We want a walk-behind, battery-driven vacuum lifter for glazing crews: a small crane that picks up panes and facade panels and sets them into the opening. The hire firms we talked to have crews of two who still carry big units by hand or wait for a site crane. Plan for about 150 machines a year. It's a mid-priced professional machine, so cost matters, but not ahead of safety.

With the pane upright, it has to carry 600 kg at 0.5 m ahead of the front tyres, 460 kg at 1.0 m, 320 kg at 1.5 m and 150 kg at 2.15 m, and stand with 1.25 times those loads on firm, level ground. Nothing may sit on the floor in front of the tyres, because there's usually a sill there. It should hold a 300 kg pane upright with its middle 3.3 m up. It must also pick panes off trestles about 0.7 m high, lying flat, stand them up, turn them from landscape to portrait under power, and nudge them 80 mm sideways without re-parking. The smallest pane is 1.2 x 1.0 m. One leak or one dead pump must not drop the glass.

It works outdoors for an 8-hour day on one charge, on site floors and lawns, with the electrics to IP65. Empty, it should do at least 3.5 km/h. With the gripping frame off it has to go through a 1.1 m opening. Total mass is 1,250 kg at most, and anything the crew takes off to lighten it for transport must stay within the 25 kg one-person limit.

# The design

**What the load chart asks**

Tipping happens about the front axle, 228 mm behind the tyres' leading edge. With the boom level, the hardest point to balance is 320 kg at 1.5 m: 320 × (1.5 + 0.228) = 553 kg m. 460 kg at 1.0 m gives 565 kg m, but there the boom's own weight hangs further back. A margin of 1.25 needs 691 kg m of machine behind the axle.

The boom pivot stands 1,146 mm behind the axle, so 600 kg at 0.5 m loads it with 600 × 9.81 × 1.874 = 11.0 kN m. That is the largest pane moment on the lift among the chart's four points.

**Main choices**

| Question | Chosen | Alternative | Why it loses |
|---|---|---|---|
| Balance | 456 kg of ballast at the tail | Front outriggers | Without ballast, the feet would stand about 0.5 m ahead of the axle, in the sill zone |
| Reach | 700 mm powered, then 900 mm by hand in 300 mm steps | Both stages powered | A second actuator won't fit inside: its gear case is 76 mm wide and the inner boom's bore is 68 mm |
| Lift | Two electric actuators, one each side | One 60 mm hydraulic cylinder at 180 bar, 51 kN | It adds pump, tank and valves, and its central place is taken by the telescope actuator |
| Sideways nudge | The front axle slides 100 mm under the chassis | A slide at the gripper | A 25 kg slide would take 25 kg of the 150 kg at full reach |

Fully out, the cups stand 285 + 700 + 900 + 505 − 228 = 2,162 mm ahead of the tyres.

**Ballast that one person can lift**

Each side carries seven 20 mm plates of about 24 kg and one 15 mm plate of about 21 kg. They hang on two pegs and have hand slots. Another 83 kg is welded into the tail. Six 20 mm plates a side would give an estimated 693 kg m with the boom level, but in the worst pose 0.03 × 565 = 17 kg m would be missing. The seventh pair adds 2 × 24 × 1.23 = 59 kg m, which makes 752 kg m with the boom level.

**Three nested tubes**

The booms are 120, 100 and 80 mm square S355 tubes. Two cases govern:

- Inner boom, 600 mm out with 420 kg: 420 × 9.81 × 1.477 m = 6.1 kN m. On a section modulus of 37 cm³ that is about 165 MPa, before the boom's own weight.
- Middle boom, 700 mm out at 47° with 600 kg: 600 × 9.81 × 1.335 m = 7.9 kN m on 54 cm³, or about 145 MPa, again before its own weight.

The lock holes lie on the neutral axis, where they cost almost no bending strength. The lock pin's button is sunk 10 mm into its handle, so that the pin comes out only with a punch; with a plain button, anyone could draw it with the boom up.

The harder problem is the wall over each pad. The heavily loaded acetal pads are therefore hollowed to the tube's corners and relieved in the middle, so the load passes from web to web. Even so, a tail pad of 60 mm on the inner boom would leave up to 270 MPa in the wall above it, only 1.3 to yield. The pad is therefore 110 mm long. Its shorter lever raises its load from 23 to 25 kN. If the wall spreads this over 100 mm more than the pad's length, 270 × 160 / 210 × 25 / 23 = 224 MPa are left, or 1.6 to yield. That is an estimate and needs a strain-gauge test before release.

The inner section is limited to 500, 420 and 330 kg at 300, 600 and 900 mm. A tie rod with two polyurethane buffers catches it if it slides unpinned, but only empty and near level.

**Forces at each drive**

| Axis | Needs | Has |
|---|---|---|
| Lift | At 50°, the pane's 10.6 kN m on 2 × 0.275 m is 19 kN each; about 23 kN with the boom's weight | 25 kN each |
| Telescope | 600 × 9.81 × sin 57° = 4.9 kN for the pane; about 13 kN with the sections and pad drag | 15 kN |
| Tilt | About 22 kN with the pane upright, 24 kN with the head fully down at the top and a tenth off the pane | 25 kN rated, 30 kN peak |
| Rotation | 600 kg gripped 100 mm off centre: 589 N m | 600 N m |
| Side shift | About 17.1 kN on the bushes × 0.15 = 2.6 kN | 6.8 kN |
| Travel | 1.74 t × 9.81 × 0.03 = 0.5 kN on firm ground | 2 × 107 / 0.228 = 0.94 kN |

On soft turf, at a rolling coefficient of 0.08, travel takes 1.4 kN. That lies within the 1.88 kN peak but can't be held for long.

The tilt actuator works through a rocker and a curved link, because the head has to swing from 100° down to 40° up. The lever is 186 mm with the head straight and falls to 88 mm fully down. At the top, a full pane would ask 26.5 kN there. The load limiter therefore takes a tenth off it, or 60 × 9.81 × 0.369 / 0.088 = 2.5 kN, which leaves 24 kN.

The rotator's gear motor doesn't carry the pane. A crossed roller ring does: 5.9 + 2 × 2.33 / 0.142 = 38.7 kN, about 40 kN with the yoke, against 76.8 kN static.

**Holding on after one failure**

Four 400 mm cups hang on two separate circuits, each serving a diagonal pair. Each circuit has its own pump, check valve, gauge and switches. The two mast tubes serve as reserves of about 7.9 litres each (52 × 172 × 882 mm), so no separate tanks are needed.

At −0.6 bar a cup pulls 0.126 m² × 60 kPa = 7.5 kN. With one circuit lost and a friction of 0.5, two cups hold 7.5 kN against a 600 kg pane's 5.9 kN. This uses up the cups' safety margin, since each is rated at 150 kg in shear. Buzzer and lamp therefore tell the crew to set the pane down.

**Knowing when it is about to tip**

The lift actuators stand on load pins, and an optical sensor reads the hand-set extension. Together with the drives' pulses they give load and reach. From the same figures the controller must also stop the boom before the yoke meets the ground, which isn't in the model yet: 1,300 mm out with the head turned down, the cups would touch it about 13° below level. It can't see the swivel, though: a yoke swivelled aside reaches 208 + 810 = 1,018 mm below the tilt pin instead of 505 mm, and can still be driven into the ground until point 4 is settled.

A second guard is mechanical. The steering column can sink 3 mm when the rear wheels go light, which frees a switch above it. A 320 N spring makes this happen while those wheels still carry about 900 N.

**Pieces and processes at 150 a year**

No piece justifies its own tooling, so shapes come from flat plate, standard tube and turned bar.

| Family | Material | Process | What it asks of the shape |
|---|---|---|---|
| Frame, mast, booms, yoke bars | S355 tube | Sawn, drilled, welded | Stock sections, straight or mitred cuts |
| Cheeks, brackets, links, nose | S355 plate | Cut, welded | Flat outlines; turned bosses carry the bushes |
| Ballast | S235 plate | Cut | Flat plates |
| Boxes, lids | S235 sheet | Cut, folded | 2 mm sheet, 2 mm inner bends |
| 20 mm hinge pins | 42CrMo4 | Turned, hardened, ground | Plain shanks with circlip grooves |
| Slide pads | Acetal | Cut from sheet, milled | Screwed, pegged or framed, so replaceable |
| Axle guide bars | Hardened shaft steel | Turned, ground, chromed | Straight, 40 mm |
| Rotator hub | S355 | Turned, welded, then finished | Stock left on the ring's face and rim, finished after welding |

Bought parts include the wheels, transaxle, actuators, rotator, ring, cups, pumps, batteries and controls.

**Leads that survive the boom's movement**

Leads and hoses cross the lift joint at its axis, so lifting doesn't stretch them. A drag chain above the boom takes the 1,600 mm of extension; its loop rolls by half that. Hose couplings at the nose let the gripping frame come off.

**Assembly and service**

1. Weld the chassis, closing the tail over its fixed ballast. Press in the bushes.
2. Hang the power box; fit the axle unit, steering column and legs.
3. Pin the outer boom to the mast, slide in the middle and inner booms, nested on the bench, and add the actuators.
4. Fit nose, head, linkage and yoke, then vacuum parts and electrics.
5. Hang the ballast and put the batteries in last.

The power box opens from below, and each vacuum reserve has a drain plug.

**Check against the brief**

| Target | Verdict |
|---|---|
| Load chart | Drives: enough by estimate with the pane upright, but only by 25 / 23 = 1.09 on the lift, so its force is to be measured and its rating confirmed; with the head fully down at the top, the same goes for nine tenths of the loads, by 25 / 24 = 1.04 on the tilt. Boom walls over the pads: to be tested |
| 1.25 stability | Not shown yet: by estimate 752 / 553 = 1.36 with the boom level, but 1.22 + 59 / 565 = 1.32 in the worst pose, only 6% over; the added cups of point 1 will take part of this, so the machine has to be weighed and tried with 1.25 times the loads |
| Nothing ahead of the tyres on the floor | Met: the support legs' feet stand 370 + 228 = 598 mm behind the tyres' leading edge |
| 300 kg at 3.3 m | Met: 420 kg at 3.50 m |
| Flat pick-up at 0.7 m | Met for nine tenths of the chart's loads: cup faces at 0.755 m with the boom level, lower with it dipped; the tilt, from 100° down to 40° up, then stands them upright |
| Turn under power | Met for panes gripped near their centre: 180° each way. With 600 kg held 100 mm off centre, only 2% of the rating is left for the ring's friction; if that takes more than 600 − 589 = 11 N m, a stronger gear motor is needed |
| 80 mm sideways | Met from one end of the slide: 100 mm at the axle, with the rear wheels steered crosswise so that the machine doesn't turn; from the middle it is only 50 mm each way |
| 1.2 × 1.0 m pane | Met for gripping: cups close up to 1.00 × 0.88 m. The 1.62 m crossbar then overhangs the pane, so it can go only about 130 mm deep into a recess; deeper ones need a shorter crossbar, and the buyer has yet to say how deep they are |
| One failure | Met up to 300 kg, the rating of the two cups that are left; missed above that; 600 kg to be tested on four of the eight cups of point 1, above all on wet glass |
| 8 hours | To be tested: 24 V × 105 Ah = 2.5 kWh allows 315 W on average until flat |
| IP65 | Missed at the battery box, whose louvred vents let in dust and water jets: its terminals and fuse need seals of their own, or the vents membranes that still pass the charging gas. The rest is to be tested: several bought units, such as the pumps, rotator and traction motor, have no stated rating |
| 3.5 km/h | Met: 4.1 km/h empty |
| Lawns | Missed fully laden on soft turf, where travel needs more than its continuous rating; the larger motor of point 3 only just meets a guessed rolling coefficient, so it is to be tested there, and the rest too |
| 1.1 m opening | Met: about 0.92 m with the legs folded |
| 1,250 kg | Met: the pieces add up to about 1,140 kg, without the added cups and larger motor of points 1 and 3; to be weighed with them |
| 25 kg pieces | Met for the ballast: about 24 kg a plate; the 29 kg batteries stay in. Missed for the gripping frame in one piece, about 44 kg; its arms have to come off first |
| Cost | Not costed: bought parts and shop hours have to be priced before release |

Limits that stay open, except where points 2 and 4 below put them right:

- A flat pane held low, or one with the head fully down at the top, may weigh a tenth less than the chart. One swivelled aside may weigh only 100 kg, because it hangs on the rotator's brake. Whether the missing tenth matters is a question for the buyer; if it does, the tilt linkage and the boom have to be made stronger.
- The hand-set section is moved empty and near level. Its last step needs the yoke set down on a trestle; the buyer must also say whether crews can work that way.
- The actuator ratings are high for their case size, and the supplier must confirm them.

The model that follows still lacks these changes. All of them hold up its release:

1. Give panes over 300 kg eight cups, four to a circuit (600 / 150); four must come off for small panes. Work out their places and hoses on the yoke, and whether the ballast's spare 59 − 17 = 42 kg m balances them.
2. Add a switch that keeps the boom near level, and lets it lift no pane, until its lock pin is home. Without it, the pin can be left out, or drawn with a punch while the boom is up. Work out how its lead reaches the middle boom, which the drag chain passes by.
3. Fit a traction motor of 1,200 × 1.4 / 0.94 = 1,790 W; it drains the batteries faster. Check its room: the present one clears the fork plate by only 345 − 342 = 3 mm.
4. Bolt the yoke straight ahead instead of pinning it; the brief asks for no swivel. Its lock pin, too, comes out only with a punch, but a pane can still be swivelled aside. Work out the bolted joint together with a lower end for the lift that keeps the yoke off the ground.
5. Seal the batteries' terminals and fuse, or give the battery box's vents membranes that still pass the charging gas.

design.py (build123d, millimetres) builds the pieces and their assembly, and ends with product, the parts list, where each made piece names the folder of its shop programs. Its other words: bodies: what moves as one, the first standing still; joins: how the copies of a body hold; joints: a tree, each at 0 in the pose drawn; stops: copies that meet at the end of a range; loops: pins that close a linkage; rolls: how it runs on the floor; springs: their two ends; cables: drawn only; order: each copy with the way it comes from, and how far; show: about six seconds of the product at work; along: threaded on before the wire is fixed; carries: the load of its use; yearly: how many are made in a year; spec: the ratings, loads, sizes and flows of such a product; drives: what moves each axis; tools: tool points with their payload. Part 1 of 6:

FILE: design.py
"""Walk-behind vacuum glazing lifter, 600 kg class, with a three-section boom and a powered rotator."""

import math
from contextlib import contextmanager

from build123d import *


# ---------------------------------------------------------------- axes: pose and range
LIFT, LIFT_RANGE = 14.5, (-20, 57)
TELESCOPE, TELESCOPE_STROKE = 700, 700
EXTENSION, EXTENSION_STROKE, EXTENSION_STEP = 600, 900, 300
TILT, TILT_RANGE = -86.5, (-100, 40)
ROTATION, ROTATION_RANGE = 85, (-180, 180)
STEERING, STEERING_RANGE = -42, (-90, 90)
SHIFT_STROKE = 100
SIDES = (-1, 1)  # right, left

# ---------------------------------------------------------------- fits and standard faces
RUN = 0.05  # off a shaft that turns in a bush
SLIP = 0.3  # on a cut hole that takes a welded boss
PRESS = 0.06  # a wrapped bush is so much larger than its H7 seat
LEAD_IN, END_HOLE_L = 0.5, 26  # chamfers; the M12 holes in the ends of pins and pegs
SHEET, SHEET_R = 2, 2  # covers and boxes, and their inner bend radius
CLEAR = {3: 3.4, 4: 4.5, 5: 5.5, 6: 6.6, 8: 9, 10: 11, 12: 13.5}
PITCH = {3: 0.5, 4: 0.7, 5: 0.8, 6: 1, 8: 1.25, 10: 1.5, 12: 1.75, 16: 2, 20: 2.5}
HEXAGON = {3: 5.5, 4: 7, 5: 8, 6: 10, 8: 13, 10: 16, 12: 18, 16: 24, 20: 30}
SUNK_HEAD = 2.24  # ISO 10642 head, in diameters
PORT, PORT_PITCH, PORT_PAD_T = 13.16, 1.337, 12  # ISO 228 G1/4
EYE_PIN, EYE_HOLE, EYE_GAP, EYE_BOSS_D = 20, 20.2, 37, 35  # actuator eyes
LINK_PIN, LINK_SEAT, LINK_BOSS_D = 20, 23, 32  # ISO 3547 bush 20 x 23
MAIN_PIN, MAIN_SEAT = 35, 39  # ISO 3547 bush 35 x 39
CIRCLIP_GROOVE, CIRCLIP_T, CIRCLIP_SLOT = 19, 1.2, 1.3  # DIN 471 20 x 1.2
PIN_END_PLAY, PIN_STUB, PIN_HRC = 0.6, 5, 38
LOCK_PIN, LOCK_PLAY, LOCK_HOLE, LOCK_GRIP, LOCK_NOSE = 16, 0.08, 16.5, 120, 12  # ball lock pins of the boom and the swivel
LOCK_PUNCH, LOCK_SUNK = 5, 10  # their buttons are sunk, so that only a punch releases them
DOG_D, DOG_L, KNOB_HOLE = 7, 5, 7.5  # ISO 4753 dog point of an M10 stud
CROSS_BOLT_HOLE = 10.2  # the M10 bolts through the tiller's hub and the yoke's
RIVET_NUT = {4: (6, 9, 0.8, 4.5, 12), 6: (9, 13, 1.5, 7.5, 18)}  # hole, head, head's thickness, the thread's start and end
GASKET_T, GASKET_GAP = 6, 4

# ---------------------------------------------------------------- wheels
WHEELBASE, TYRE_R, TYRE_W = 1320, 228, 180
FRONT_TRACK, REAR_TRACK = 650, 246
TREAD_BLOCKS, TREAD_DEPTH, TREAD_GAP = 44, 6, 7  # square blocks for the turf pattern
BEAD_R, BEAD_HALF, RIM_R, WALL_RING_R = 102, 70, 115, 168
RIM_FACE, RIM_T = 35, 4  # the disc's inner face, from the tyre's middle
WHEEL_PCD, WHEEL_PILOT, HUB_FLANGE_D, HUB_FLANGE_T = 100, 66, 128, 12

# ---------------------------------------------------------------- chassis; tubes are (width, height, wall)
FRAME_TUBE, REAR_TUBE, SPINE_TUBE, CROSS_TUBE, POST_TUBE = (50, 150, 5), (50, 150, 4), (100, 150, 4), (50, 150, 3), (50, 70, 5)
SIDE_TUBE = (50, 150, 6)  # its outer wall carries a support leg
FRAME_Z, DECK_T = 158, 2
FRAME_MID, FRAME_TOP = FRAME_Z + FRAME_TUBE[1] / 2, FRAME_Z + FRAME_TUBE[1]
DECK_Z = FRAME_TOP + DECK_T
FRAME_FRONT, FRAME_HALF, FRAME_CORNER, FRAME_SWEEP = -245, 320, -775, 22
BEAM_X, BEAM_Y = FRAME_FRONT - FRAME_TUBE[0] / 2, FRAME_HALF - FRAME_TUBE[0] / 2
PIVOT_X, PIVOT_Z, MAST_LEAN = -1146, 1157, 15
MAST_TUBE = (60, 180, 4)  # two, each the vacuum reserve of one circuit
MAST_HALF, MAST_FACE = MAST_TUBE[0], MAST_TUBE[1] / 2
MAST_TOP, BULKHEADS, PLATE = -85, (-975, -93), 10  # along the mast, from the pivot
MAST_LUG_Y, MAST_LUG_T, MAST_LUG_R, MAST_BOSS_D, MAST_BOSS_L = 30, 15, 84, 60, 114.8
SWITCH_AT, OUTLET_AT, INLET_AT, TANK_HOLE = -325, -118, -815, 8  # the tanks' ports
DRAIN_AT = BULKHEADS[0] + TANK_HOLE / 2
GAUGE_AT, GRIP_SWITCH_AT, MANIFOLD, MANIFOLD_SCREWS = -215, -167, (80, 44, 24), [(s * 34, 17) for s in SIDES]  # gauges and grip switches read the cups' side of the valve
MANIFOLD_AT, MANIFOLD_PORT = (GAUGE_AT + GRIP_SWITCH_AT) / 2, (GRIP_SWITCH_AT - GAUGE_AT) / 2
LIFT_FOOT_X, LIFT_FOOT_Z, LIFT_Y, POST_LUG_T = -615, 401, 124, 12
POST_TOP, POST_BEAD = FRAME_TOP + POST_TUBE[1], 4
TAIL_X, TAIL_Z0, TAIL_Z1, TAIL_SIDE_T, TAIL_END_T, TAIL_HALF = -1590, 500, 712, 20, 15, 77
TAIL_WEIGHT_L, TAIL_WEIGHT_T, TAIL_WEIGHT_COUNT, TAIL_WEIGHT_PLAY = 465, 30, 7, 1  # the fixed counterweight in the tail
WEIGHT_T, WEIGHT_COUNT, OUTER_WEIGHT_T = 20, 7, 15  # each side; no plate weighs over 25 kg
WEIGHT_Y, WEIGHT_STACK = MAST_HALF + TAIL_SIDE_T, WEIGHT_COUNT * WEIGHT_T + OUTER_WEIGHT_T
WEIGHT = [(-1582, 712, 15), (-1582, 490, 15), (-1100, 490, 70), (-1012, 323, 15), (-838, 323, 15), (-943, 712, 15)]
WEIGHT_WINDOW = [(-1086, 515, 20), (-997, 348, 20), (-871, 348, 20), (-917, 515, 20)]  # the inner plates' second grip
WEIGHT_GRIP, PEGS, PEG_D, PEG_SPIGOT, PEG_HOLE, PEG_SLOT = (-1259, 680), [(-1462, 623), (-993, 590)], 30, 25, 32, 36
SHELF_Z, SHELF_END, SHELF_HALF, UPRIGHT_X, UPRIGHT_H, UPRIGHT_T = 865, -1360, 45, -1304, 100, 4
OVERLOAD_SCREWS = [(-10, 45), (10, 45)]
BOX_REAR, BOX_TOP, LID_H, LID_PLAY, LID_KNOB_Z = -441, 565, 30, RIVET_NUT[6][2], 550
BOX_X, LID_TOP, VENTS = (BOX_REAR + FRAME_FRONT) / 2, BOX_TOP + GASKET_GAP + SHEET, [(-250, 365), (250, 492)]
BATTERY, BATTERY_X, BATTERY_Y = (170, 305, 210), -336, 161.5  # BCI group 27
BATTERY_BAR_T, BATTERY_ROD_L, TERMINAL_X, TERMINAL_Y, TERMINAL_D = 5, 230, -55, 120, 18
VENT_HOLE, LOUVRES = 70, ((-22, 44), (-11, 58), (0, 62), (11, 58), (22, 44))  # one low and one high
ISOLATOR_Z, ISOLATOR_CASE, ISOLATOR_SCREWS, BATTERY_GLANDS = 480, (60, 60, 36), [(s * 38, 0) for s in SIDES], [(0, 405), (0, 365)]
BUSH_HOLE, CABLE_Y, DECK_HOLE_X, BEAM_HOLE_Y, BEAM_HOLE_Z = 25, 72, -535, {-1: -136, 1: 72}, 243  # cable ways to the axle unit
PUMP_X, PUMP_Y, PUMP_FEET = -715, 190, [(x, y) for x in (-42, 42) for y in (-45, 45)]

# ---------------------------------------------------------------- front axle unit
FORK_Y, FORK_T = 103, 12
FORK = [(FRAME_FRONT, 170), (-110, 170, 30), (-50, 262, 20), (150, 262, 38), (150, 342, 38), (-125, 342, 20), (-170, 296, 20), (FRAME_FRONT, 296)]
GUIDES, GUIDE_D, GUIDE_SEAT, GUIDE_BOSS_D, GUIDE_BOSS_L, BUSH_L = [(-165, 215), (108, 302)], 40, 44, 58, 70, 40
CARRIER_Y, CARRIER_T, GUIDE_SPIGOT, GUIDE_WASHER_T = 208, 10, 25, 6
HOOD = [(-240, 518), (-35, 518, 420), (193, 330, 30), (213, 252, 30), (185, 160)]  # its inner face
HOOD_T, HOOD_SCREW_IN, HOOD_EAR_D = 1.5, 25, 16  # an ear round each screw hole
CARRIER_VENTS = [[(5, 345, 12), (140, 345, 10), (5, 456, 12)], [(80, 180, 12), (170, 180, 12), (190, 250, 12), (100, 250, 12)],
                 [(-100, 290, 12), (30, 290, 12), (30, 325, 12), (-100, 325, 12)]]  # cooling air for the motor, behind the tyres
MUDGUARD, MUDGUARD_W = [(-225, 350), (-140, 468, 210), (50, 468, 190), (105, 446)], 162
AXLE_TUBE_D, AXLE_BOLTS = 60, [(x, TYRE_R + z) for x in (-48, 48) for z in (-25, 25)]
MOTOR_AT, MOTOR_D = (-75, 413), 136
INVERTER_AT, INVERTER_SCREWS = (-78, 405), [(x, y) for x in (-66, 66) for y in (-46, 46)]
SHIFT_X, SHIFT_Z, SHIFT_LUG = -203, 350, 25

# ---------------------------------------------------------------- steering
COLUMN_D, COLUMN_SEAT, COLUMN_NECK, COLUMN_TOP = 50, 55, 35, 845
HEAD_TUBE_D, HEAD_TUBE_Z0, HEAD_TUBE_Z1 = 70, 484, 752
THRUST_CUP_D, THRUST_CUP_H, COLLAR_T, COLLAR_NOSE, STEERING_STOP_T = 80, 18, 12, 10, 15
COLUMN_FLOAT = 3  # the column sinks so far off the overload switch when the rear wheels go light
COLUMN_SPRING_WIRE, COLUMN_SPRING_D, COLUMN_SPRING_COILS, COLUMN_SPRING_FREE, SPRING_SEAT_T = 4, 45, 3, 58, 1.5  # presses it down with 320 N
AXLE_BOX, AXLE_BOX_L, REAR_AXLE_D = (60, 60, 5), 80, 48
AXLE_BOX_TOP = TYRE_R + REAR_AXLE_D / 2 + AXLE_BOX[2]  # its upper wall rests on the axle
HUB_Y0, HUB_Y1, HUB_END, BEARING = 60, 165, 173, (30, 55, 13)  # bearing 6006
INNER_RING_D, BEARING_SEAL_D, ABUTMENT_D = 38, 48, 37
TILLER_Z, GRIP_Z, TILLER_END, TILLER_HUB_D, TILLER_T, TILLER_W = 795, 1085, -515, 50, 6, 70
TILLER_HUB_HALF = TILLER_Z - HEAD_TUBE_Z1 - COLUMN_FLOAT
COLUMN_SPRING_L = SHELF_Z - TILLER_Z - TILLER_HUB_HALF - SPRING_SEAT_T
TILLER = [(30, TILLER_Z), (-200, TILLER_Z, 150), (-320, GRIP_Z, 150), (TILLER_END, GRIP_Z)]
TILLER_TIES, GRIP_BOLTS = [(-150, 790), (-222, 903), (-259, 993), (-385, 1062)], [(TILLER_END + x, GRIP_Z) for x in (18, 48)]

# ---------------------------------------------------------------- support legs
LEG_X, LEG_Y, LEG_Z, LEG_SLOPE, LEG_TUBE = -370, 374, 205, 16, (50, 50, 4)
LEG_TAIL, LEG_L, LEG_GAP, LEG_PLATE_T, LEG_END_T = 32, 340, 26, 12, 20
LEG_SLEEVE_D, LEG_SLEEVE_L = 32, 51.6
LEG_LOCK_R, LEG_LOCK_PIN, LEG_LOCK_HOLE, LEG_LOCK_GRIP = 48, 12, 12.5, 80
ROLLER_D, ROLLER_W, ROLLER_PLAY, ROLLER_SCREW_L = 100, 79, 0.5, 60
FOOT_AT, FOOT_BOSS_D, FOOT_BOSS_L, FOOT_Z, FOOT_D, FOOT_T, SPINDLE_L = 245, 25, 80, 35, 80, 8, 233
FOOT_RANGE, FOOT_KNOB_THREAD = (-40, 88), 22  # the sole's height over the tyres' plane

# ---------------------------------------------------------------- boom; along it and above it, from the pivot, all drawn in
BOOM_Z, MOUTH_ANGLE, MOUTH_PADS, DOUBLER_L, DOUBLER_T = 160, 30, 30, 54, 8  # pads and doublers lie 30 behind each mouth
OUTER_TUBE, OUTER_REAR, OUTER_MOUTH = (120, 120, 5), -221, 982
MIDDLE_TUBE, MIDDLE_REAR, MIDDLE_MOUTH = (100, 100, 5), -208, 1065
INNER_TUBE, INNER_REAR, INNER_END = (80, 80, 6), -200, 1117
BOOM_HALF = OUTER_TUBE[0] / 2
BOOM_TOP, BOOM_BOTTOM = BOOM_Z + BOOM_HALF, BOOM_Z - BOOM_HALF
PAD_STOCK, PAD_T, PAD_L, PAD_SINK = 5, 4.6, 50, 0.8  # the pads are faced to leave 0.4 in the tubes at hand
PAD_PEG_HOLE, SIDE_PEGS, FRAME_SCREWS = 6.2, [(-15, 26), (15, -26)], [(17, y) for y in (-27, -9, 9, 27)]
FLAT_PAD, FLAT_PAD_X, PAD_FRAME, PAD_FRAME_X = (54, 68), -19, (80, 79, 3), -14  # from the doubler's middle
WIDE_PAD_W, WIDE_RELIEF_W, WIDE_FRAME_W = 88, 60, 99  # the pad that carries the middle boom
REAR_PAD_L, REAR_PAD_SCREWS = 110, [(-36, 16), (16, -16), (42, 16)]
REAR_PAD_X = {stage: rear + 1 + REAR_PAD_L / 2 for stage, rear in (("Middle", MIDDLE_REAR), ("Inner", INNER_REAR))}
REAR_PAD_TURNS = {"Middle": (0, 90, 180, 270), "Inner": (90, 180, 270)}  # about the boom, from its top
SEAM_GROOVE_W, SEAM_GROOVE_DEPTH = 12, 2  # clears the weld bead inside the tubes, whose seams lie at one side
CORNER_PAD, PAD_RELIEF_W, TAIL_PAD_L, TAIL_PAD_X, MOUTH_PAD_X = (60, 78, 10), 52, 110, -143, 1059  # the two pads that carry the inner boom
TAIL_PAD_SCREWS, MOUTH_PEGS = ([(k * x, s * y) for k in SIDES for s in SIDES] for x, y in ((40, 12), (12, 7)))
STOP_ROD_D, STOP_ROD_HOLE, STOP_BLOCK_T, STOP_HEAD_W = 16, 17, 20, 60  # the inner boom's stop block runs on a tie rod, between two buffers
BUFFER_D, IN_BUFFER_L, OUT_BUFFER_L, TAIL_PIN, TAIL_PIN_HOLE, TAIL_PIN_Z = 50, 32, 80, 12, 12.2, 20
STOP_BLOCK_X = MIDDLE_REAR + IN_BUFFER_L + STOP_BLOCK_T / 2
STOP_ROD_L = IN_BUFFER_L + STOP_BLOCK_T + OUT_BUFFER_L + EXTENSION_STROKE
RANGE_SENSOR_D, RANGE_SENSOR_L, RANGE_SENSOR_Z, RANGE_WINDOW = 18, 55, BOOM_Z + 19, 62  # it looks past the lock pin at the tie rod's head
LOCK_X = MIDDLE_MOUTH - MOUTH_PADS
CHEEK = [(0, 0, 75), (302, 128, 20), (-60, 133, 15)]
KEEPER_T, KEEPER_SCREW = 6, 42
SADDLE_X, SADDLE_Z, SADDLE_T, SADDLE_HALF, SADDLE_TOP, SADDLE_SCREW_L = 439, 180, 30, 165, 235, 70
TELESCOPE_X, TELESCOPE_Z, LUG_T, LUG_FRONT, LUG_BACK = 127, 52, 8, 13, 39
STRAP_X, STRAP_SCREW_Y, STRAP_H = 925, 40, 10
PIPE_Y, PIPE_D, PIPE_X0, PIPE_X1, PIPE_POSTS, TRAY_X0, TRAY_X1 = 46, 12, -30, 918, (20, 850), -80, 880
HARNESS_D, HARNESS_OFF, HARNESS_TIES = 16, (14, 2), (290, 500, 660, 820)  # beside and above the left pipe
CHAIN_GUIDE_X, CHAIN_GUIDE_TOP, TRAY_W = 250, 325, 60
CHAIN_D, CHAIN_TOP, CHAIN_END, CHAIN_END_Z, CHAIN_EAR_T, CHAIN_SCREWS = 26, 392, 340, 353, 4, [(0, s * 19) for s in SIDES]
CHAIN_BEND = -60 + (TELESCOPE + EXTENSION) / 2  # the loop rolls along the tray by half the boom's travel
VALVE_X, VALVE_SCREWS, VALVE_H, VALVE_PAD_T = -135, [(0, s * 18) for s in SIDES], 24, 8
HOLDER_TUBE_D, HOLDER_Y0, HOLDER_Y1, HOLDER_DROOP, HOLDER_L, HOLDER_W = 34, 76, 170, 20, 190, 72
MAGNETS = [(x, 0) for x in (-55, 0, 55)]  # in the pendant's back

# ---------------------------------------------------------------- tilt bracket, nose and linkage
BRACKET = [(INNER_END, 70), (INNER_END, 262), (1098, 300, 40), (842, 400, 60), (416, 400, 15), (416, 336, 15), (838, 336, 40), (1042, 247, 40), (1068, 175, 30), (1102, 120, 30), (1102, 70)]
BRACKET_T, BRACKET_FLANGE_T, NOSE_FLANGE_T = 12, 12, 15
NOSE_X = INNER_END + BRACKET_FLANGE_T + NOSE_FLANGE_T
NOSE_Y, NOSE_T, NOSE_Z0, NOSE_Z1 = 88, 10, 50, 262
NOSE_BOLTS = [(s * y, z) for s in SIDES for y, z in ((20, 236), (76, 148), (76, 76))]
TILT_X, TILT_Z, TRUNNION_BOSS_D, TRUNNION_BOSS_L, TRUNNION_SEAT, TRUNNION_HEAD = 1431, 103, 58, 20, 8, 115.5
TRUNNION_HEAD_D, TRUNNION_SLOT = 62, (6, 2)
TILT_FOOT, ROCKER_AT = (440, 372), (1190, 120)
ROCKER_Y, ROCKER_T, ROCKER_MID, ROCKER_TOP, ROCKER_BOSS_L = 66, 12, 270, (326, 66), 172
ROD_BOSS_D, ROCKER_TIE_D, ROCKER_TIE_WAY = 46, 32, -100
ROCKER = [(0, 0, 32), (150, 255, 300), (278, 8, 40), (*ROCKER_TOP, 24), (240, 93, -58), (140, 152, -150)]
LINK_L, LINK_BOW, LINK_W, LINK_Y, LINK_T, LINK_BOSS_L = 325, 78, 60, 46, 15, 127
LINK_HOLE, LINK_HOLE_IN = 15, 39  # a spare hole, set back to clear the boss's seam
HOSE_CLAMPS, NOSE_CLAMPS, HOSE_PITCH = [(730, 366, 0), (980, 312, -22)], [(1235, 186, -22), (1312, 61, -90)], 22
JUNCTION_AT, JUNCTION_SCREW = (545, 368), 44
LEAD_CLIPS, CLIP_EYE = [(815, 382, 0), (1035, 305, -22)], (0, 9, 2.5)

# ---------------------------------------------------------------- head; along its axis from the tilt pin
CRADLE_Y, CRADLE_T, CRADLE_X, CRADLE_HALF, EAR = 65.5, 20, 75, 86, (15, 136)
CRADLE = [(-5, -70, 10), (CRADLE_X, -80, 0), (CRADLE_X, 112, 0), (*EAR, 27), (-38, 62, -20), (0, 0, 40)]
GEAR_D, GEAR_PCD, GEAR_FLANGE_T, GEAR_PILOT, GEAR_SHAFT, GEAR_MOTOR_D, GEAR_MOTOR_END = 124, 150, 12, 80, 50, 86, -180
KEY_W, KEY_H, KEY_L, KEY_SUNK, KEYWAY_TO, KEY_X = 14, 9, 32, 5.5, 28.8, 140  # DIN 6885 B
RING_BORE, RING_D, RING_H, RING_SPLIT, RING_PLAY, RING_SEAT_PLAY = 90, 210, 25, 142, 0.02, 0.05  # crossed roller bearing 90 x 210 x 25
RING_INNER_PCD, RING_OUTER_PCD, RING_SCREWS, RING_HEAD_D, RING_SINK = 112, 187, 12, 14, 8.6
LAND_D, LAND_H, RELIEF_D, RELIEF_DEPTH, PILOT_H = 134, 2, 160, 1, 3  # each ring has its face and its pilot, and runs clear of the other's
CRADLE_FACE = CRADLE_X + CRADLE_T
ROTOR_X, ROTOR_D, ROTOR_T, ROTOR_BOSS_D, ROTOR_BOSS_L = CRADLE_FACE + LAND_H + RING_H, 216, 16, 76, 20
ROTOR_DRAINS = [(s * 60, 0) for s in SIDES]  # they also hold the hub on the mill
HOME_R, HOME_GAP, HOME_SWITCH_L, HOME_PITCH, HOME_PLATE_T = 120, 2, 45, 1, 6  # the rotator's home switch
SWIVEL_X, SWIVEL_LOCK_R, SWIVEL_STEPS, SWIVEL_HOLE = 208, 82, (-90, -45, 0, 45, 90), LOCK_PIN  # the lock's holes are reamed
SECTOR_Z, SECTOR_T = 42, 12
SECTOR = [(ROTOR_X + ROTOR_T, -60), (166, -98, 8), (225, -104, 30), (285, -72, 40), (312, -20, 30)]

# ---------------------------------------------------------------- yoke
CROSSBAR_TUBE, ARM_TUBE, SLEEVE = (50, 50, 5), (50, 50, 3), (60, 60, 4)  # the sleeves' tube is bought with its inner weld bead cut away
BAR_HALF, SLEEVE_HALF = ARM_TUBE[0] / 2, SLEEVE[0] / 2
CROSSBAR_X, CROSSBAR_L, ARM_Y, ARM_L, CUP_Z, END_BOLT_IN = 350, 1620, 555, 1000, 300, 15
ARM_X = CROSSBAR_X + SLEEVE_HALF + BAR_HALF
HUB_SLEEVE_L, ARM_SLEEVE_L, CUP_SLEEVE_L, ARM_KNOB_AT, TEE_SPOTS = 170, 150, 100, 58, [(-45, -8), (45, 16)]
SLEEVE_PLAY, TEE_WASHER_T = SLEEVE_HALF - SLEEVE[2] - BAR_HALF, 0.8
HUB_SCREW_Y, HUB_SCREW_L = 55, 20  # near each end of the hub one set screw presses the crossbar on the front wall, and two grip it from above and below
KNOB_BOSS_D, KNOB_BOSS_H, KNOB_STUD, KNOB_TURNS = 22, 15, 30, 4
ARM_SETTINGS, CUP_SETTINGS = range(ARM_Y - 300, ARM_Y + 121, 60), range(CUP_Z - 60, CUP_Z + 121, 60)  # holes for the knobs' dog points
STEM_D, STEM_L, STEM_BOSS_D, STEM_BOSS_L, CUP_FLOAT = 20, 90, 32, 55, 12
SPRING_WIRE, SPRING_D, SPRING_COILS, SPRING_FREE = 3, 32, 4, 48
CUP_D, CUP_PLATE_D, CUP_BOSS_H, CUP_PLATE_T, CUP_H, CUP_PORT_R = 400, 280, 18, 8, 40, 105

# ---------------------------------------------------------------- actuators: drawn-in length, stroke, tube's end to the pin
LIFT_ACTUATOR, TELESCOPE_ACTUATOR, TILT_ACTUATOR = (775, 530, 30), (950, TELESCOPE_STROKE, 32), (536, 380, 24)
SHIFT_ACTUATOR = (CARRIER_Y + FORK_Y + FORK_T - SHIFT_STROKE / 2, SHIFT_STROKE, 22)
GEARCASE_SEAM, MOTOR_END, TUBE_SEAM, TUBE_CAP_L = 52, 250, 262, 10
ROD_D, NUT_D, NUT_L, GEARCASE_END, TUBE_SOCKET, ACTUATOR_PLUG = 35, 40, 30, 85, 45, (268, 0, 50)

# ---------------------------------------------------------------- equipment box; out from the mast, up along it, from its floor
CASE, CASE_AT, COVER_H, COVER_PLAY = (160, 360, 106), (180, 28, -550), 25, RIVET_NUT[4][2]
COVER_TOP = CASE[2] + GASKET_GAP + SHEET
CASE_SCREWS, CASE_MID, COVER_SCREW_Z, PANEL_T = (140, -120), 52, 94, 6
GLAND_HOLE, DEVICE_HOLE, DEVICE_THREAD, DRIP_H = 20.3, 22.3, 10, 13  # M20 glands; IEC 60947 panel devices
STOP_DEPTH, BUZZER_DEPTH, LAMP_DEPTH, METER_DEPTH = 47, 45, 40, 25  # behind the wall's face, with their terminals
MULTI_GLAND, MULTI_GLANDS, HARNESS_GLAND, UPPER_GLANDS = 40, {"Power": (38, 54), "Signal": (-38, 54)}, 25, [(-57, 36), (-57, 70)]
STOP_AT, LAMPS = (-16, 66), [(30, 37), (30, 70)]
DRIVERS, DRIVER_SCREW = [(x, y) for y in (-106, -58, -10) for x in (-36, 36)], 28
BUSBAR_Y, BUSBAR_SCREW, BUSBAR_H, BUSBAR_POLE = DRIVERS[2][1], 73, 9, 4.5  # in the aisle between the drivers
BUSBAR_HOLES = [(0, BUSBAR_Y + s * BUSBAR_SCREW) for s in SIDES]
BOARD, BOARD_Y, BOARD_HOLES, STANDOFF_H = (136, 130, 1.6), 85, [(x, y) for x in (-63, 63) for y in (-60, 20, 60)], 10
CELL_AT, CELL_SCREWS = (-23, 52), [(10.9, -17.45), (24.15, 4.75), (38.9, -17.45)]  # the PP3 holder of the alarm's cell, from its plus pin
CELL_HOLES = [(CELL_AT[0] + x, CELL_AT[1] + y) for x, y in CELL_SCREWS]
SOCKETS = {"supply": (-40, 17), "contactor": (18, 18), "stop": (33, 18), "buzzer": (48, 18), "meter": (60, 4), "red lamp": (60, -8), "green lamp": (60, -20),
           "right pump": (-58, -2), "left pump": (-58, -32), "pendant": (-45, -58), "sensors": (-15, -58), "drives": (12, -58), "charging": (26, -58),
           "right load": (-58, 31), "left load": (-58, 40), "extension": (-58, 49)}  # on the board
SUPPLY_PEGS = [(SOCKETS["supply"][0] + 4, SOCKETS["supply"][1] + s * 6.2) for s in SIDES]  # Molex Mega-Fit header
PANEL_SCREWS = [(57, y) for y in (51, -51, -153)] + [(64, -162), (-55, -162)]
CHARGER_Y, CHARGER_SCREWS = 62, [(x, y) for x in (-36, 36) for y in (-98, 98)]
INLET_Y, INLET_SCREWS, OUTSIDE_FOOT, EARTH_Y = -88, [(-28, 0), (28, 0)], 3, 40
SENSOR_BOX_AT = (-1215, 54)

# ---------------------------------------------------------------- power box under the deck; forward, to the right and down, from its base
POWER_CASE, POWER_WALL, POWER_LID_H, POWER_AT, POWER_PANEL_T = (200, 200, 80), 3, 20, (-470, -160), 4
POWER_LID_SCREWS = [(k * 90, s * 90) for k in SIDES for s in SIDES]
HANGER_D, HANGER_L, HANGERS = 14, 40, [(-14, -42), (70, -42), (-14, 80), (70, 80)]
FEED_AT, FEED_HOLE, TRACTION_GLAND = (-62, -66), 40, 32
DECK_FEED = (POWER_AT[0] + FEED_AT[0], POWER_AT[1] - FEED_AT[1])
STUD_D, STUD_Z, POWER_FOOT_T = 8, 26, 5  # the lugs lie so far above the panel
FUSE_AT, FUSE_STUDS, FUSE_SCREWS, BLADE_AT = (-55, 21), [(8, s * 25) for s in SIDES], [(0, s * 48) for s in SIDES], (-17, 0)
CONTACTOR_AT, CONTACTOR_BODY, CONTACTOR_STUD_L, CONTACTOR_POLE, CONTACTOR_SCREWS = (36, 37), (50, 70, 52), 20, 14, [(s * 33, 0) for s in SIDES]
MINUS_AT, MINUS_STUDS, MINUS_SCREWS = (27, -68), [(x, 0) for x in (-26, 0, 26)], [(s * 46, 0) for s in SIDES]

# ---------------------------------------------------------------- cables, over their sheaths
CORE_25, CORE_16, CONTROL_LEAD = 10, 8, 10  # single cores of 25 and 16 mm2; 2 x 2.5 + 2 x 1
MOTOR_LEAD, SHIFT_LEAD = 12, 9  # 2 x 2.5 for 20 A, or 2 x 1 for 8 A, with 2 x 0.5 for the brake and 6 x 0.25 for pulses and end switches

ORANGE, RED, WHITE, ZINC, BLACK, GREY = "#e2873a paint", "#c43c4a paint", "#e4e6e4 paint", "zinc steel", "black plastic", "#55595f paint"
S355, S235, PIN_STEEL, ACETAL = "structural steel S355", "mild steel S235", "alloy steel 42CrMo4", "acetal (POM)"
X, Y, Z = Vector(1, 0, 0), Vector(0, 1, 0), Vector(0, 0, 1)
CUT = Mode.SUBTRACT


# ================================================================ geometry
def sin(degrees):
    return math.sin(math.radians(degrees))


def cos(degrees):
    return math.cos(math.radians(degrees))


def tan(degrees):
    return math.tan(math.radians(degrees))


def heading(a, b):
    return math.degrees(math.atan2(b[1] - a[1], b[0] - a[0]))


def swung(point, degrees, about=(0, 0)):
    """A point of a link that is turned about its pivot."""
    return about[0] + point[0] * cos(degrees) - point[1] * sin(degrees), about[1] + point[0] * sin(degrees) + point[1] * cos(degrees)


def bolt_circle(diameter, count):
    return [swung((diameter / 2, 0), (k + 0.5) * 360 / count) for k in range(count)]


def mast_x(z, face=0):
    """The mast's middle (0), front (1) or back (-1) at a height."""
    return PIVOT_X + (PIVOT_Z - z) * tan(MAST_LEAN) + face * MAST_FACE / cos(MAST_LEAN)


def at(x, y, z, axis=Z, x_dir=None):
    """A place whose z lies along axis."""
    if x_dir is None:
        x_dir = Y if abs(axis.X) > 0.9 else X - axis * axis.X
    return Plane((x, y, z), x_dir=x_dir, z_dir=axis).location


def upright(y, x=0, z=0):
    """The place of a plate that is seen from the side."""
    return at(x, y, z, -Y)


def pair(inner, thickness, x=0, z=0):
    return [upright(s * (inner + thickness / 2), x, z) for s in SIDES]


def outward(y, x=0, z=0):
    return [at(x, s * y, z, s * Y) for s in SIDES]


def pitched(point, degrees, y=0):
    """A place in the side view, raised by an angle."""
    return Pos(point[0], y, point[1]) * Rot(0, -degrees, 0)


def rounded(corners):
    """An outline through corners (x, y) or (x, y, radius)."""
    with BuildSketch(mode=Mode.PRIVATE) as outline:
        with BuildLine():
            Polyline(*[c[:2] for c in corners], close=True)
        make_face()
        for x, y, radius in (c for c in corners if len(c) == 3):
            fillet(outline.vertices().sort_by_distance((x, y, 0))[0], radius)
    return outline.sketch


def belted(circles):
    """An outline drawn anticlockwise round circles (x, y, radius); a negative radius is a hollow."""
    runs = []
    for a, b in zip(circles, circles[1:] + circles[:1]):
        normal = heading(a, b) - math.degrees(math.acos((a[2] - b[2]) / math.dist(a[:2], b[:2])))
        runs.append((swung((a[2], 0), normal, a), swung((b[2], 0), normal, b), b[2]))
    with BuildSketch(mode=Mode.PRIVATE) as outline:
        with BuildLine():
            for (start, end, radius), following in zip(runs, runs[1:] + runs[:1]):
                straight = Line(start, end)
                if radius:
                    TangentArc(end, following[0], tangent=straight % 1)
        make_face()
    return outline.sketch


def band(path, left, right):
    """A strip along a path with rounded corners, so wide to its left and to its right."""
    ways = [heading(a, b) for a, b in zip(path, path[1:])]

    def edge(off):
        for corner, before, after in zip(path, ways[:1] + ways, ways + ways[-1:]):
            turn = (after - before + 180) % 360 - 180
            spot = swung((0, off / cos(turn / 2)), before + turn / 2, corner)
            yield (*spot, corner[2] - off * math.copysign(1, turn)) if len(corner) == 3 else spot

    return rounded([*edge(-right), *reversed([*edge(left)])])


def both_halves(corners):
    """Corners of the right half of an outline, and their mirror images."""
    return corners + [(-c[0], *c[1:]) for c in reversed(corners)]


# ================================================================ features, used inside a BuildPart
def plate(outline, thickness):
    extrude(outline, thickness / 2, both=True)


def holes(diameter, *spots):
    with Locations(*spots):
        Hole(diameter / 2)


def rod(diameter, start, way, length, mode=Mode.ADD):
    with Locations(at(*start, way)):
        Cylinder(diameter / 2, length, align=(Align.CENTER, Align.CENTER, Align.MIN), mode=mode)


def cross_hole(diameter, spot, way):
    holes(diameter, at(*spot, way))


def countersunk(size, *spots, sunk=0):
    with Locations(*spots):
        CounterSinkHole(CLEAR[size] / 2, SUNK_HEAD * size / 2 + sunk, counter_sink_angle=90)


def block(length, width, z0, z1, radius=0, centre=(0, 0), mode=Mode.ADD):
    with BuildSketch(Plane.XY.offset(z0), mode=Mode.PRIVATE) as base:
        with Locations(centre):
            RectangleRounded(length, width, radius) if radius else Rectangle(length, width)
    extrude(base.sketch, z1 - z0, mode=mode)


def hexagon(flats, z0, z1, mode=Mode.ADD):
    with BuildSketch(Plane.XY.offset(z0), mode=Mode.PRIVATE) as base:
        RegularPolygon(flats / 2, 6, major_radius=False)
    extrude(base.sketch, z1 - z0, mode=mode)


def spun(corners, mode=Mode.ADD):
    """Revolves corners (radius, z) about Z."""
    revolve(Plane.XZ * rounded(corners), Axis.Z, mode=mode)


def turned(start, *steps, lead=LEAD_IN, mode=Mode.ADD):
    """A shaft along Z in steps (diameter, up to z), with a chamfer at both ends."""
    line, z = [], start
    for diameter, end in steps:
        line += [(diameter / 2, z), (diameter / 2, end)]
        z = end
    first, last = line[0][0], line[-1][0]
    spun([(0, start), (first - lead, start), (first, start + abs(lead)), *line[1:-1], (last, z - abs(lead)), (last - lead, z), (0, z)], mode)


def bored(start, *steps):
    """A stepped bore right through, with a lead-in at both mouths."""
    turned(start, *steps, lead=-LEAD_IN, mode=CUT)


def tube(section, x0, x1, mitres=(0, 0), bevels=(0, 0)):
    """An EN 10219 hollow section along X; mitres lean its ends over the width, bevels over the height."""
    width, height, wall = section
    with BuildSketch(Plane.YZ.offset(x0 - height), mode=Mode.PRIVATE) as ring:
        RectangleRounded(width, height, 2 * wall)
        RectangleRounded(width - 2 * wall, height - 2 * wall, wall, mode=CUT)
    extrude(ring.sketch, x1 - x0 + 2 * height)
    for x, mitre, bevel, keep in zip((x0, x1), mitres, bevels, (Keep.TOP, Keep.BOTTOM)):
        split(bisect_by=Plane((x, 0, 0), z_dir=(1, -tan(mitre), -tan(bevel))), keep=keep)


def wall_holes(diameter, places, wall):
    """Holes through one wall of a tube, from places on its outside."""
    with Locations(*places):
        Cylinder(diameter / 2, 2 * wall + 2, mode=CUT)


def folded_edge(section, root, span, height):
    """A bend and its flange, from the edge of a sheet at the origin of section: so long at the root, and so long above it."""
    outer = SHEET + SHEET_R
    with BuildSketch(section, mode=Mode.PRIVATE) as bend:
        with Locations((0, outer)):
            Circle(outer)
            Circle(SHEET_R, mode=CUT)
            Rectangle(outer, outer, align=(Align.MIN, Align.MAX), mode=Mode.INTERSECT)
    extrude(bend.sketch, root / 2, both=True)
    with BuildSketch(section, mode=Mode.PRIVATE) as flange:
        with Locations((outer, outer)):
            Rectangle(SHEET, height - outer, align=(Align.MAX, Align.MIN))
    extrude(flange.sketch, span / 2, both=True)


def tray(length, width, height):
    """A sheet on z = 0 with four edges folded up. It is a lid: its corners stay open, outside the gasket."""
    outer, seam = SHEET + SHEET_R, 0.3
    block(length - 2 * outer, width - 2 * outer, 0, SHEET)
    for way, reach, span in ((X, length, width), (Y, width, length), (-X, length, width), (-Y, width, length)):
        folded_edge(Plane(way * (reach / 2 - outer), way, way.cross(Z)), span - 2 * outer, span - 2 * (SHEET + seam), height)


# ================================================================ the list of pieces
PIECES = {}


def made(name, finish=ORANGE, material=S355, **more):
    """Enters a piece that the shop makes."""
    PIECES[name] = {"folder": name.lower().replace(" ", "_"), "material": material, "finish": finish, **more}
    return lambda function: function


def bought(name, sold_as, finish=ZINC, material="steel", grams=None, **more):
    """Enters a piece that is bought."""
    PIECES[name] = {"bought": sold_as, "finish": finish, "material": material, **({"grams": grams} if grams else {}), **more}
    return lambda function: function


def thread(diameter, start, way, length, male=False, pitch=None):
    return {"male": male, "d": diameter, "pitch": pitch or PITCH[diameter], "from": list(start), "to": list(Vector(start) + way * length)}


# ================================================================ chassis
@made("Front beam")
def make_front_beam():
    with BuildPart() as beam:
        tube(FRAME_TUBE, -BEAM_Y, BEAM_Y, mitres=(45, -45))
        for s in SIDES:
            cross_hole(BUSH_HOLE, (BEAM_HOLE_Y[s], 0, BEAM_HOLE_Z - FRAME_MID), Y)
    return beam.part


@made("Side beam")
def make_side_beam():
    with BuildPart() as beam:
        tube(SIDE_TUBE, FRAME_CORNER, BEAM_X, mitres=(-(90 - FRAME_SWEEP) / 2, 45))
    return beam.part


@made("Rear beam")
def make_rear_beam():
    with BuildPart() as beam:
        tube(REAR_TUBE, -(BEAM_Y - MAST_HALF) / cos(FRAME_SWEEP), 0, mitres=(-FRAME_SWEEP, (90 - FRAME_SWEEP) / 2))
    return beam.part


@made("Spine")
def make_spine():
    with BuildPart() as spine:
        tube(SPINE_TUBE, mast_x(FRAME_MID, 1), FRAME_FRONT - FRAME_TUBE[0], bevels=(-MAST_LEAN, 0))
    return spine.part


@made("Cross beam")
def make_cross_beam():
    with BuildPart() as beam:  # its walls stand under the lift post's, and lead the actuators' thrust and its moment into spine and side beam
        tube(CROSS_TUBE, SPINE_TUBE[0] / 2, FRAME_HALF - SIDE_TUBE[0])
        wall_holes(6, [(LIFT_Y, 0, -CROSS_TUBE[1] / 2)], CROSS_TUBE[2])  # vent and drain
    return beam.part


@made("Mast tube")
def make_mast_tube():
    with BuildPart() as mast:
        tube(MAST_TUBE, (FRAME_Z + PLATE - PIVOT_Z) / cos(MAST_LEAN), MAST_TOP, bevels=(MAST_LEAN, 0))
        wall_holes(TANK_HOLE, [(x, 0, MAST_FACE) for x in (DRAIN_AT, SWITCH_AT, OUTLET_AT)] + [(INLET_AT, 0, -MAST_FACE)], MAST_TUBE[2])
    return mast.part


@made("Bulkhead")
def make_bulkhead():
    width, depth, wall = MAST_TUBE
    with BuildPart() as bulkhead:
        block(depth - 2 * wall - SLIP, width - 2 * wall - SLIP, 0, 5, wall)
    return bulkhead.part


@made("Port pad", threads=[thread(PORT, (0, 0, 0), -Z, PORT_PAD_T, pitch=PORT_PITCH)])
def make_port_pad():
    with BuildPart() as pad:
        rod(30, (0, 0, 0), -Z, PORT_PAD_T)
        holes(PORT, (0, 0))
    return pad.part


@made("Manifold pad")
def make_manifold_pad():
    with BuildPart() as pad:  # gives the screws their thread outside the tank
        block(*MANIFOLD[:2], 0, VALVE_PAD_T, 4)
        holes(4, *MANIFOLD_SCREWS)
    return pad.part


@made("Mast cap")
def make_mast_cap():
    with BuildPart() as cap:
        block(MAST_TUBE[1] + 6, 2 * MAST_HALF - 2, -PLATE / 2, PLATE / 2, 8)
    return cap.part


@made("Mast lug")
def make_mast_lug():
    with BuildPart() as lug:
        plate(belted([(-MAST_LUG_R, MAST_TOP + PLATE, 0), (MAST_LUG_R, MAST_TOP + PLATE, 0), (0, 0, MAST_LUG_R)]), MAST_LUG_T)
        holes(MAST_BOSS_D + SLIP, (0, 0))
    return lug.part


@made("Mast boss")
def make_mast_boss():
    with BuildPart() as boss:
        turned(-MAST_BOSS_L / 2, (MAST_BOSS_D, MAST_BOSS_L / 2))
        bored(-MAST_BOSS_L / 2, (MAIN_SEAT, MAST_BOSS_L / 2))
    return boss.part


@made("Deck")
def make_deck():
    corner = FRAME_CORNER - FRAME_TUBE[0] / 2 * tan((90 - FRAME_SWEEP) / 2)
    notch_x, notch_y = mast_x(DECK_Z - DECK_T, 1) + 0.5, MAST_HALF + 0.5
    half = [(FRAME_FRONT, FRAME_HALF, 4), (corner, FRAME_HALF, 4), (corner - (FRAME_HALF - notch_y) * tan(FRAME_SWEEP), notch_y), (notch_x, notch_y)]
    with BuildPart() as deck:
        plate(rounded(half + [(c[0], -c[1], *c[2:]) for c in reversed(half)]), DECK_T)
        block(POST_TUBE[0] + 1, 2 * (LIFT_Y + POST_LUG_T + POST_BEAD) + EYE_GAP, -DECK_T, DECK_T, 1, centre=(LIFT_FOOT_X, 0), mode=CUT)  # the post stands through it
        holes(BUSH_HOLE, (DECK_HOLE_X, CABLE_Y))
        holes(FEED_HOLE, DECK_FEED)
        holes(CLEAR[5], *[(PUMP_X + x, s * PUMP_Y + y) for s in SIDES for x, y in PUMP_FEET])
    return deck.part


@made("Lift post")
def make_lift_post():
    with BuildPart() as post:
        tube(POST_TUBE, -LIFT_Y - EYE_GAP / 2, LIFT_Y + EYE_GAP / 2)
    return post.part


@made("Post end")
def make_post_end():
    half, foot, shoulder = POST_TUBE[0] / 2, FRAME_TOP - LIFT_FOOT_Z, POST_TOP - LIFT_FOOT_Z
    with BuildPart() as end:
        plate(belted([(-half, foot, 0), (half, foot, 0), (half, shoulder, 0), (0, 0, 20), (-half, shoulder, 0)]), POST_LUG_T)
        holes(EYE_PIN, (0, 0))
    return end.part


@made("Post lug")
def make_post_lug():
    with BuildPart() as lug:
        plate(belted([(-20, POST_TOP - LIFT_FOOT_Z, 0), (20, POST_TOP - LIFT_FOOT_Z, 0), (0, 0, 20)]), POST_LUG_T)
        holes(EYE_PIN, (0, 0))
    return lug.part


@made("Fork plate")
def make_fork_plate():
    with BuildPart() as fork:
        plate(rounded(FORK), FORK_T)
        holes(GUIDE_BOSS_D + SLIP, *GUIDES)
    return fork.part


@made("Guide boss")
def make_guide_boss():
    with BuildPart() as boss:
        turned(-GUIDE_BOSS_L, (GUIDE_BOSS_D, 0))
        bored(-GUIDE_BOSS_L, (GUIDE_SEAT, 0))
    return boss.part


@made("Fork lug")
def make_fork_lug():
    with BuildPart() as lug:
        plate(belted([(-SHIFT_LUG, -95, 0), (8, -85, 10), (0, 0, 18), (-18, -48, 0), (-SHIFT_LUG, -55, 0)]), PLATE)
        holes(EYE_PIN, (0, 0))
    return lug.part


@made("Tail side")
def make_tail_side():
    with BuildPart() as side:
        plate(rounded([(TAIL_X, TAIL_Z0), (mast_x(TAIL_Z0, 1) - 22, TAIL_Z0, 10), (mast_x(TAIL_Z1, 1) - 22, TAIL_Z1, 10), (TAIL_X, TAIL_Z1)]), TAIL_SIDE_T)
        holes(PEG_SPIGOT + SLIP, *PEGS)
    return side.part


def lean_on_mast(front):
    """Bevels a level plate's front edge, so that it lies on the mast's back."""
    split(bisect_by=Plane((front, 0, -PLATE / 2), z_dir=(cos(MAST_LEAN), 0, sin(MAST_LEAN))), keep=Keep.BOTTOM)


@made("Tail top")
def make_tail_top():
    front = mast_x(TAIL_Z1, -1)
    with BuildPart() as top:
        plate(rounded([(TAIL_X, -TAIL_HALF), (front, -TAIL_HALF, 20), (front, TAIL_HALF, 20), (TAIL_X, TAIL_HALF)]), PLATE)
        lean_on_mast(front)
        holes(HEAD_TUBE_D + SLIP, (-WHEELBASE, 0))
        holes(4, *[(SENSOR_BOX_AT[0] + s * JUNCTION_SCREW, SENSOR_BOX_AT[1]) for s in SIDES])
    return top.part


@made("Tail bottom")
def make_tail_bottom():
    front, half = mast_x(TAIL_Z0 - PLATE, -1), TAIL_HALF
    with BuildPart() as bottom:
        plate(rounded([(TAIL_X, -half), (front, -half, 10), (front, half, 10), (TAIL_X, half)]), PLATE)
        lean_on_mast(front)
        holes(HEAD_TUBE_D + SLIP, (-WHEELBASE, 0))
        holes(12, (TAIL_X + 40, 0))  # drain
    return bottom.part


@made("Tail end")
def make_tail_end():
    with BuildPart() as end:
        plate(rounded(both_halves([(TAIL_HALF, TAIL_Z0 - PLATE - 8, 8), (TAIL_HALF, TAIL_Z1 + 20, 8), (45, TAIL_Z1 + 28, 20), (32, TAIL_Z1 + 93, 30)])), TAIL_END_T)
        holes(36, (0, TAIL_Z1 + 58))  # lifting eye
    return end.part


@made("Tail weight", material=S235)
def make_tail_weight():
    with BuildPart() as weight:
        block(TAIL_WEIGHT_L, 2 * (MAST_HALF - TAIL_WEIGHT_PLAY), 0, TAIL_WEIGHT_T, 6, centre=(TAIL_X + TAIL_WEIGHT_PLAY + TAIL_WEIGHT_L / 2, 0))
        holes(HEAD_TUBE_D + 4 * TAIL_WEIGHT_PLAY, (-WHEELBASE, 0))
    return weight.part


@made("Weight peg")
def make_weight_peg():
    length = WEIGHT_STACK - 1
    with BuildPart() as peg:  # its spigot is plug welded from behind, so that the plates lie flat on the tail
        turned(4 - TAIL_SIDE_T, (PEG_SPIGOT, 0), (PEG_D, length), lead=1)
        rod(12, (0, 0, length), -Z, END_HOLE_L, CUT)
    return peg.part


def weight_plate(thickness):
    """Hangs on the pegs by a round hole and a slot."""
    rear, front = [(x, z - (PEG_HOLE - PEG_D) / 2) for x, z in PEGS]
    with BuildPart() as weight:
        plate(rounded(WEIGHT), thickness)
        holes(PEG_HOLE, rear)
        with BuildSketch():
            with Locations(front):
                SlotOverall(PEG_SLOT, PEG_HOLE)
            with Locations(WEIGHT_GRIP):
                SlotOverall(152, 30)
        extrude(amount=thickness, both=True, mode=CUT)
    return weight.part


@made("Counterweight", RED, S235)
def make_counterweight():
    with BuildPart() as weight:
        add(weight_plate(WEIGHT_T))
        extrude(rounded(WEIGHT_WINDOW), WEIGHT_T, both=True, mode=CUT)
    return weight.part


@made("Outer counterweight", RED, S235)
def make_outer_counterweight():
    return weight_plate(OUTER_WEIGHT_T)


@made("Weight washer", ZINC)
def make_weight_washer():
    with BuildPart() as washer:
        Cylinder(23, PLATE)
        countersunk(12, (0, 0, PLATE / 2))
    return washer.part


@made("Head tube")
def make_head_tube():
    length = HEAD_TUBE_Z1 - HEAD_TUBE_Z0
    with BuildPart() as sleeve:
        turned(0, (HEAD_TUBE_D, length))
        bored(0, (COLUMN_SEAT, BUSH_L), (COLUMN_D + 2, length - BUSH_L), (COLUMN_SEAT, length))
    return sleeve.part

@made("Thrust cup")
def make_thrust_cup():
    with BuildPart() as cup:  # centres the thrust bearing and keeps the dirt out
        turned(-THRUST_CUP_H, (THRUST_CUP_D, 0))
        bored(-THRUST_CUP_H, (HEAD_TUBE_D + 0.2, 0))
    return cup.part


@made("Steering stop")
def make_steering_stop():
    with BuildPart() as stop:
        Box(20, 30, STEERING_STOP_T)
    return stop.part


@made("Switch shelf")
def make_switch_shelf():
    front = mast_x(SHELF_Z, -1)
    with BuildPart() as shelf:
        plate(rounded([(SHELF_END, -SHELF_HALF, 20), (front, -SHELF_HALF), (front, SHELF_HALF), (SHELF_END, SHELF_HALF, 20)]), PLATE)
        lean_on_mast(front)
        holes(22, (-WHEELBASE, 0))
    return shelf.part


@made("Switch upright")
def make_switch_upright():
    with BuildPart() as post:
        plate(rounded(both_halves([(22, 0), (22, UPRIGHT_H, 6)])), UPRIGHT_T)
        with BuildSketch():  # slots set the switch's height
            with Locations(*OVERLOAD_SCREWS):
                SlotCenterToCenter(8, CLEAR[4], rotation=90)
        extrude(amount=UPRIGHT_T, both=True, mode=CUT)
    return post.part


@made("Shelf rib")
def make_shelf_rib():
    back, foot = UPRIGHT_X + UPRIGHT_T, SHELF_Z + PLATE
    with BuildPart() as rib:
        plate(rounded([(back, foot), (mast_x(foot, -1), foot), (mast_x(foot + 40, -1), foot + 40), (back + 48, foot + 40, 40), (back + 18, foot + 92, 15), (back, foot + 92)]), 6)
    return rib.part


@made("Battery box wall", material=S235)
def make_battery_box_wall():
    back = BOX_REAR + SHEET
    with BuildPart() as wall:
        section = band([(back, -FRAME_HALF), (FRAME_FRONT, -FRAME_HALF, SHEET + SHEET_R), (FRAME_FRONT, FRAME_HALF, SHEET + SHEET_R), (back, FRAME_HALF)], SHEET, 0)
        extrude(section, BOX_TOP - DECK_Z, dir=Z)
        cross_hole(RIVET_NUT[6][0], (FRAME_FRONT, 0, LID_KNOB_Z - DECK_Z), X)
    return wall.part


@made("Battery box back", material=S235)
def make_battery_box_back():
    with BuildPart() as back:
        plate(rounded(both_halves([(FRAME_HALF, DECK_Z), (FRAME_HALF, BOX_TOP)])), SHEET)
        holes(RIVET_NUT[6][0], (0, LID_KNOB_Z))
        holes(GLAND_HOLE, (0, ISOLATOR_Z), *BATTERY_GLANDS)
        holes(CLEAR[5], *[(y, ISOLATOR_Z + z) for y, z in ISOLATOR_SCREWS])
        holes(VENT_HOLE, *VENTS)
    return back.part


@made("Battery lid", material=S235)
def make_battery_lid():
    over = 2 * (SHEET + LID_PLAY)
    with BuildPart() as lid:
        tray(FRAME_FRONT - BOX_REAR + over, 2 * FRAME_HALF + over, LID_H)
        cross_hole(CLEAR[6], (0, 0, LID_TOP - LID_KNOB_Z), X)
    return lid.part


def gasket(length, width):
    """A foam frame on a box's rim, squeezed by a third"""
    with BuildPart() as frame:
        block(length + 1, width + 1, 0, GASKET_T, 3)
        block(length - 20, width - 20, 0, GASKET_T, 3, mode=CUT)
    return frame.part


@made("Lid gasket", "black rubber", "foam")
def make_lid_gasket():
    return gasket(FRAME_FRONT - BOX_REAR, 2 * FRAME_HALF)


@made("Battery seat", material=S235, threads=[thread(8, (BATTERY_X, 0, 0), Z, PLATE)])
def make_battery_seat():
    back, gap = BATTERY_X - BATTERY[0] / 2, BATTERY_Y - BATTERY[1] / 2
    with BuildPart() as seat:
        block(14, 2 * BATTERY_Y + 100, 0, PLATE, centre=(back - 7, 0))
        block(BATTERY[0] - 20, 2 * gap, 0, PLATE, centre=(BATTERY_X - 14, 0))
        holes(8, (BATTERY_X, 0))
    return seat.part


@made("Battery cushion", "black rubber", "foam")
def make_battery_cushion():
    with BuildPart() as cushion:  # presses a battery against the seat, and takes up the box's tolerance
        block(120, 120, 0, GASKET_T, 6)
    return cushion.part


@made("Battery bar", ZINC, S235)
def make_battery_bar():
    with BuildPart() as bar:
        block(40, 2 * BATTERY_Y + 60, 0, BATTERY_BAR_T, 6)
        holes(CLEAR[8], (0, 0))
    return bar.part


# ================================================================ front axle unit
def hood_screws():
    """On the carrier plate's edge, near each end of the hood: x, z and the way out."""
    slope = heading(HOOD[-1], HOOD[-2])
    return [(HOOD[0][0] + HOOD_SCREW_IN, HOOD[0][1], 90), (*swung((HOOD_SCREW_IN, 0), slope, HOOD[-1]), slope - 90)]


@made("Carrier plate")
def make_carrier_plate():
    back, foot = HOOD[0][0], HOOD[-1][1]
    with BuildPart() as carrier:
        plate(rounded([(back, foot), *reversed(HOOD)]), CARRIER_T)
        with BuildSketch():
            with Locations((0, foot)):
                SlotCenterToCenter(2 * (TYRE_R - foot), AXLE_TUBE_D + 1, rotation=90)
        extrude(amount=CARRIER_T, both=True, mode=CUT)
        for vent in CARRIER_VENTS:
            extrude(rounded(vent), CARRIER_T, both=True, mode=CUT)
        holes(GUIDE_SPIGOT, *GUIDES)
        holes(CLEAR[10], *AXLE_BOLTS)
        holes(6, *[(INVERTER_AT[0] + x, INVERTER_AT[1] + z) for x, z in INVERTER_SCREWS])
        for x, z, way in hood_screws():
            rod(6, (x, z, 0), -Vector(cos(way), sin(way), 0), 18, CUT)
    return carrier.part


@made("Carrier lug")
def make_carrier_lug():
    with BuildPart() as lug:
        plate(belted([(-SHIFT_LUG, -24, 0), (0, 0, 18), (-SHIFT_LUG, 24, 0)]), PLATE)
        holes(EYE_PIN, (0, 0))
    return lug.part


@made("Guide bar", "chrome", "hardened shaft steel")
def make_guide_bar():
    end, spigot = CARRIER_Y + CARRIER_T - 2, GUIDE_SPIGOT - RUN
    with BuildPart() as bar:
        turned(-end, (spigot, -CARRIER_Y), (GUIDE_D - RUN, CARRIER_Y), (spigot, end), lead=1)
        chamfer(bar.edges().filter_by(GeomType.CIRCLE).group_by(SortBy.RADIUS)[-1], 1)
        for s in SIDES:
            rod(12, (0, 0, s * end), -s * Z, END_HOLE_L, CUT)
    return bar.part


@made("Hood", material=S235)
def make_hood():
    with BuildPart() as hood:
        plate(band(HOOD, HOOD_T, 0), 2 * (CARRIER_Y + CARRIER_T) - 1)
        for x, z, way in hood_screws():
            out, spots = Vector(cos(way), sin(way), 0), [(x, z, s * (CARRIER_Y + CARRIER_T / 2)) for s in SIDES]
            for spot in spots:
                rod(HOOD_EAR_D, spot, out, HOOD_T)
            wall_holes(CLEAR[6], [at(*spot, out) for spot in spots], HOOD_T)
    return hood.part


@made("Mudguard", material=S235)
def make_mudguard():
    with BuildPart() as guard:
        plate(band(MUDGUARD, SHEET, 0), MUDGUARD_W)
    return guard.part
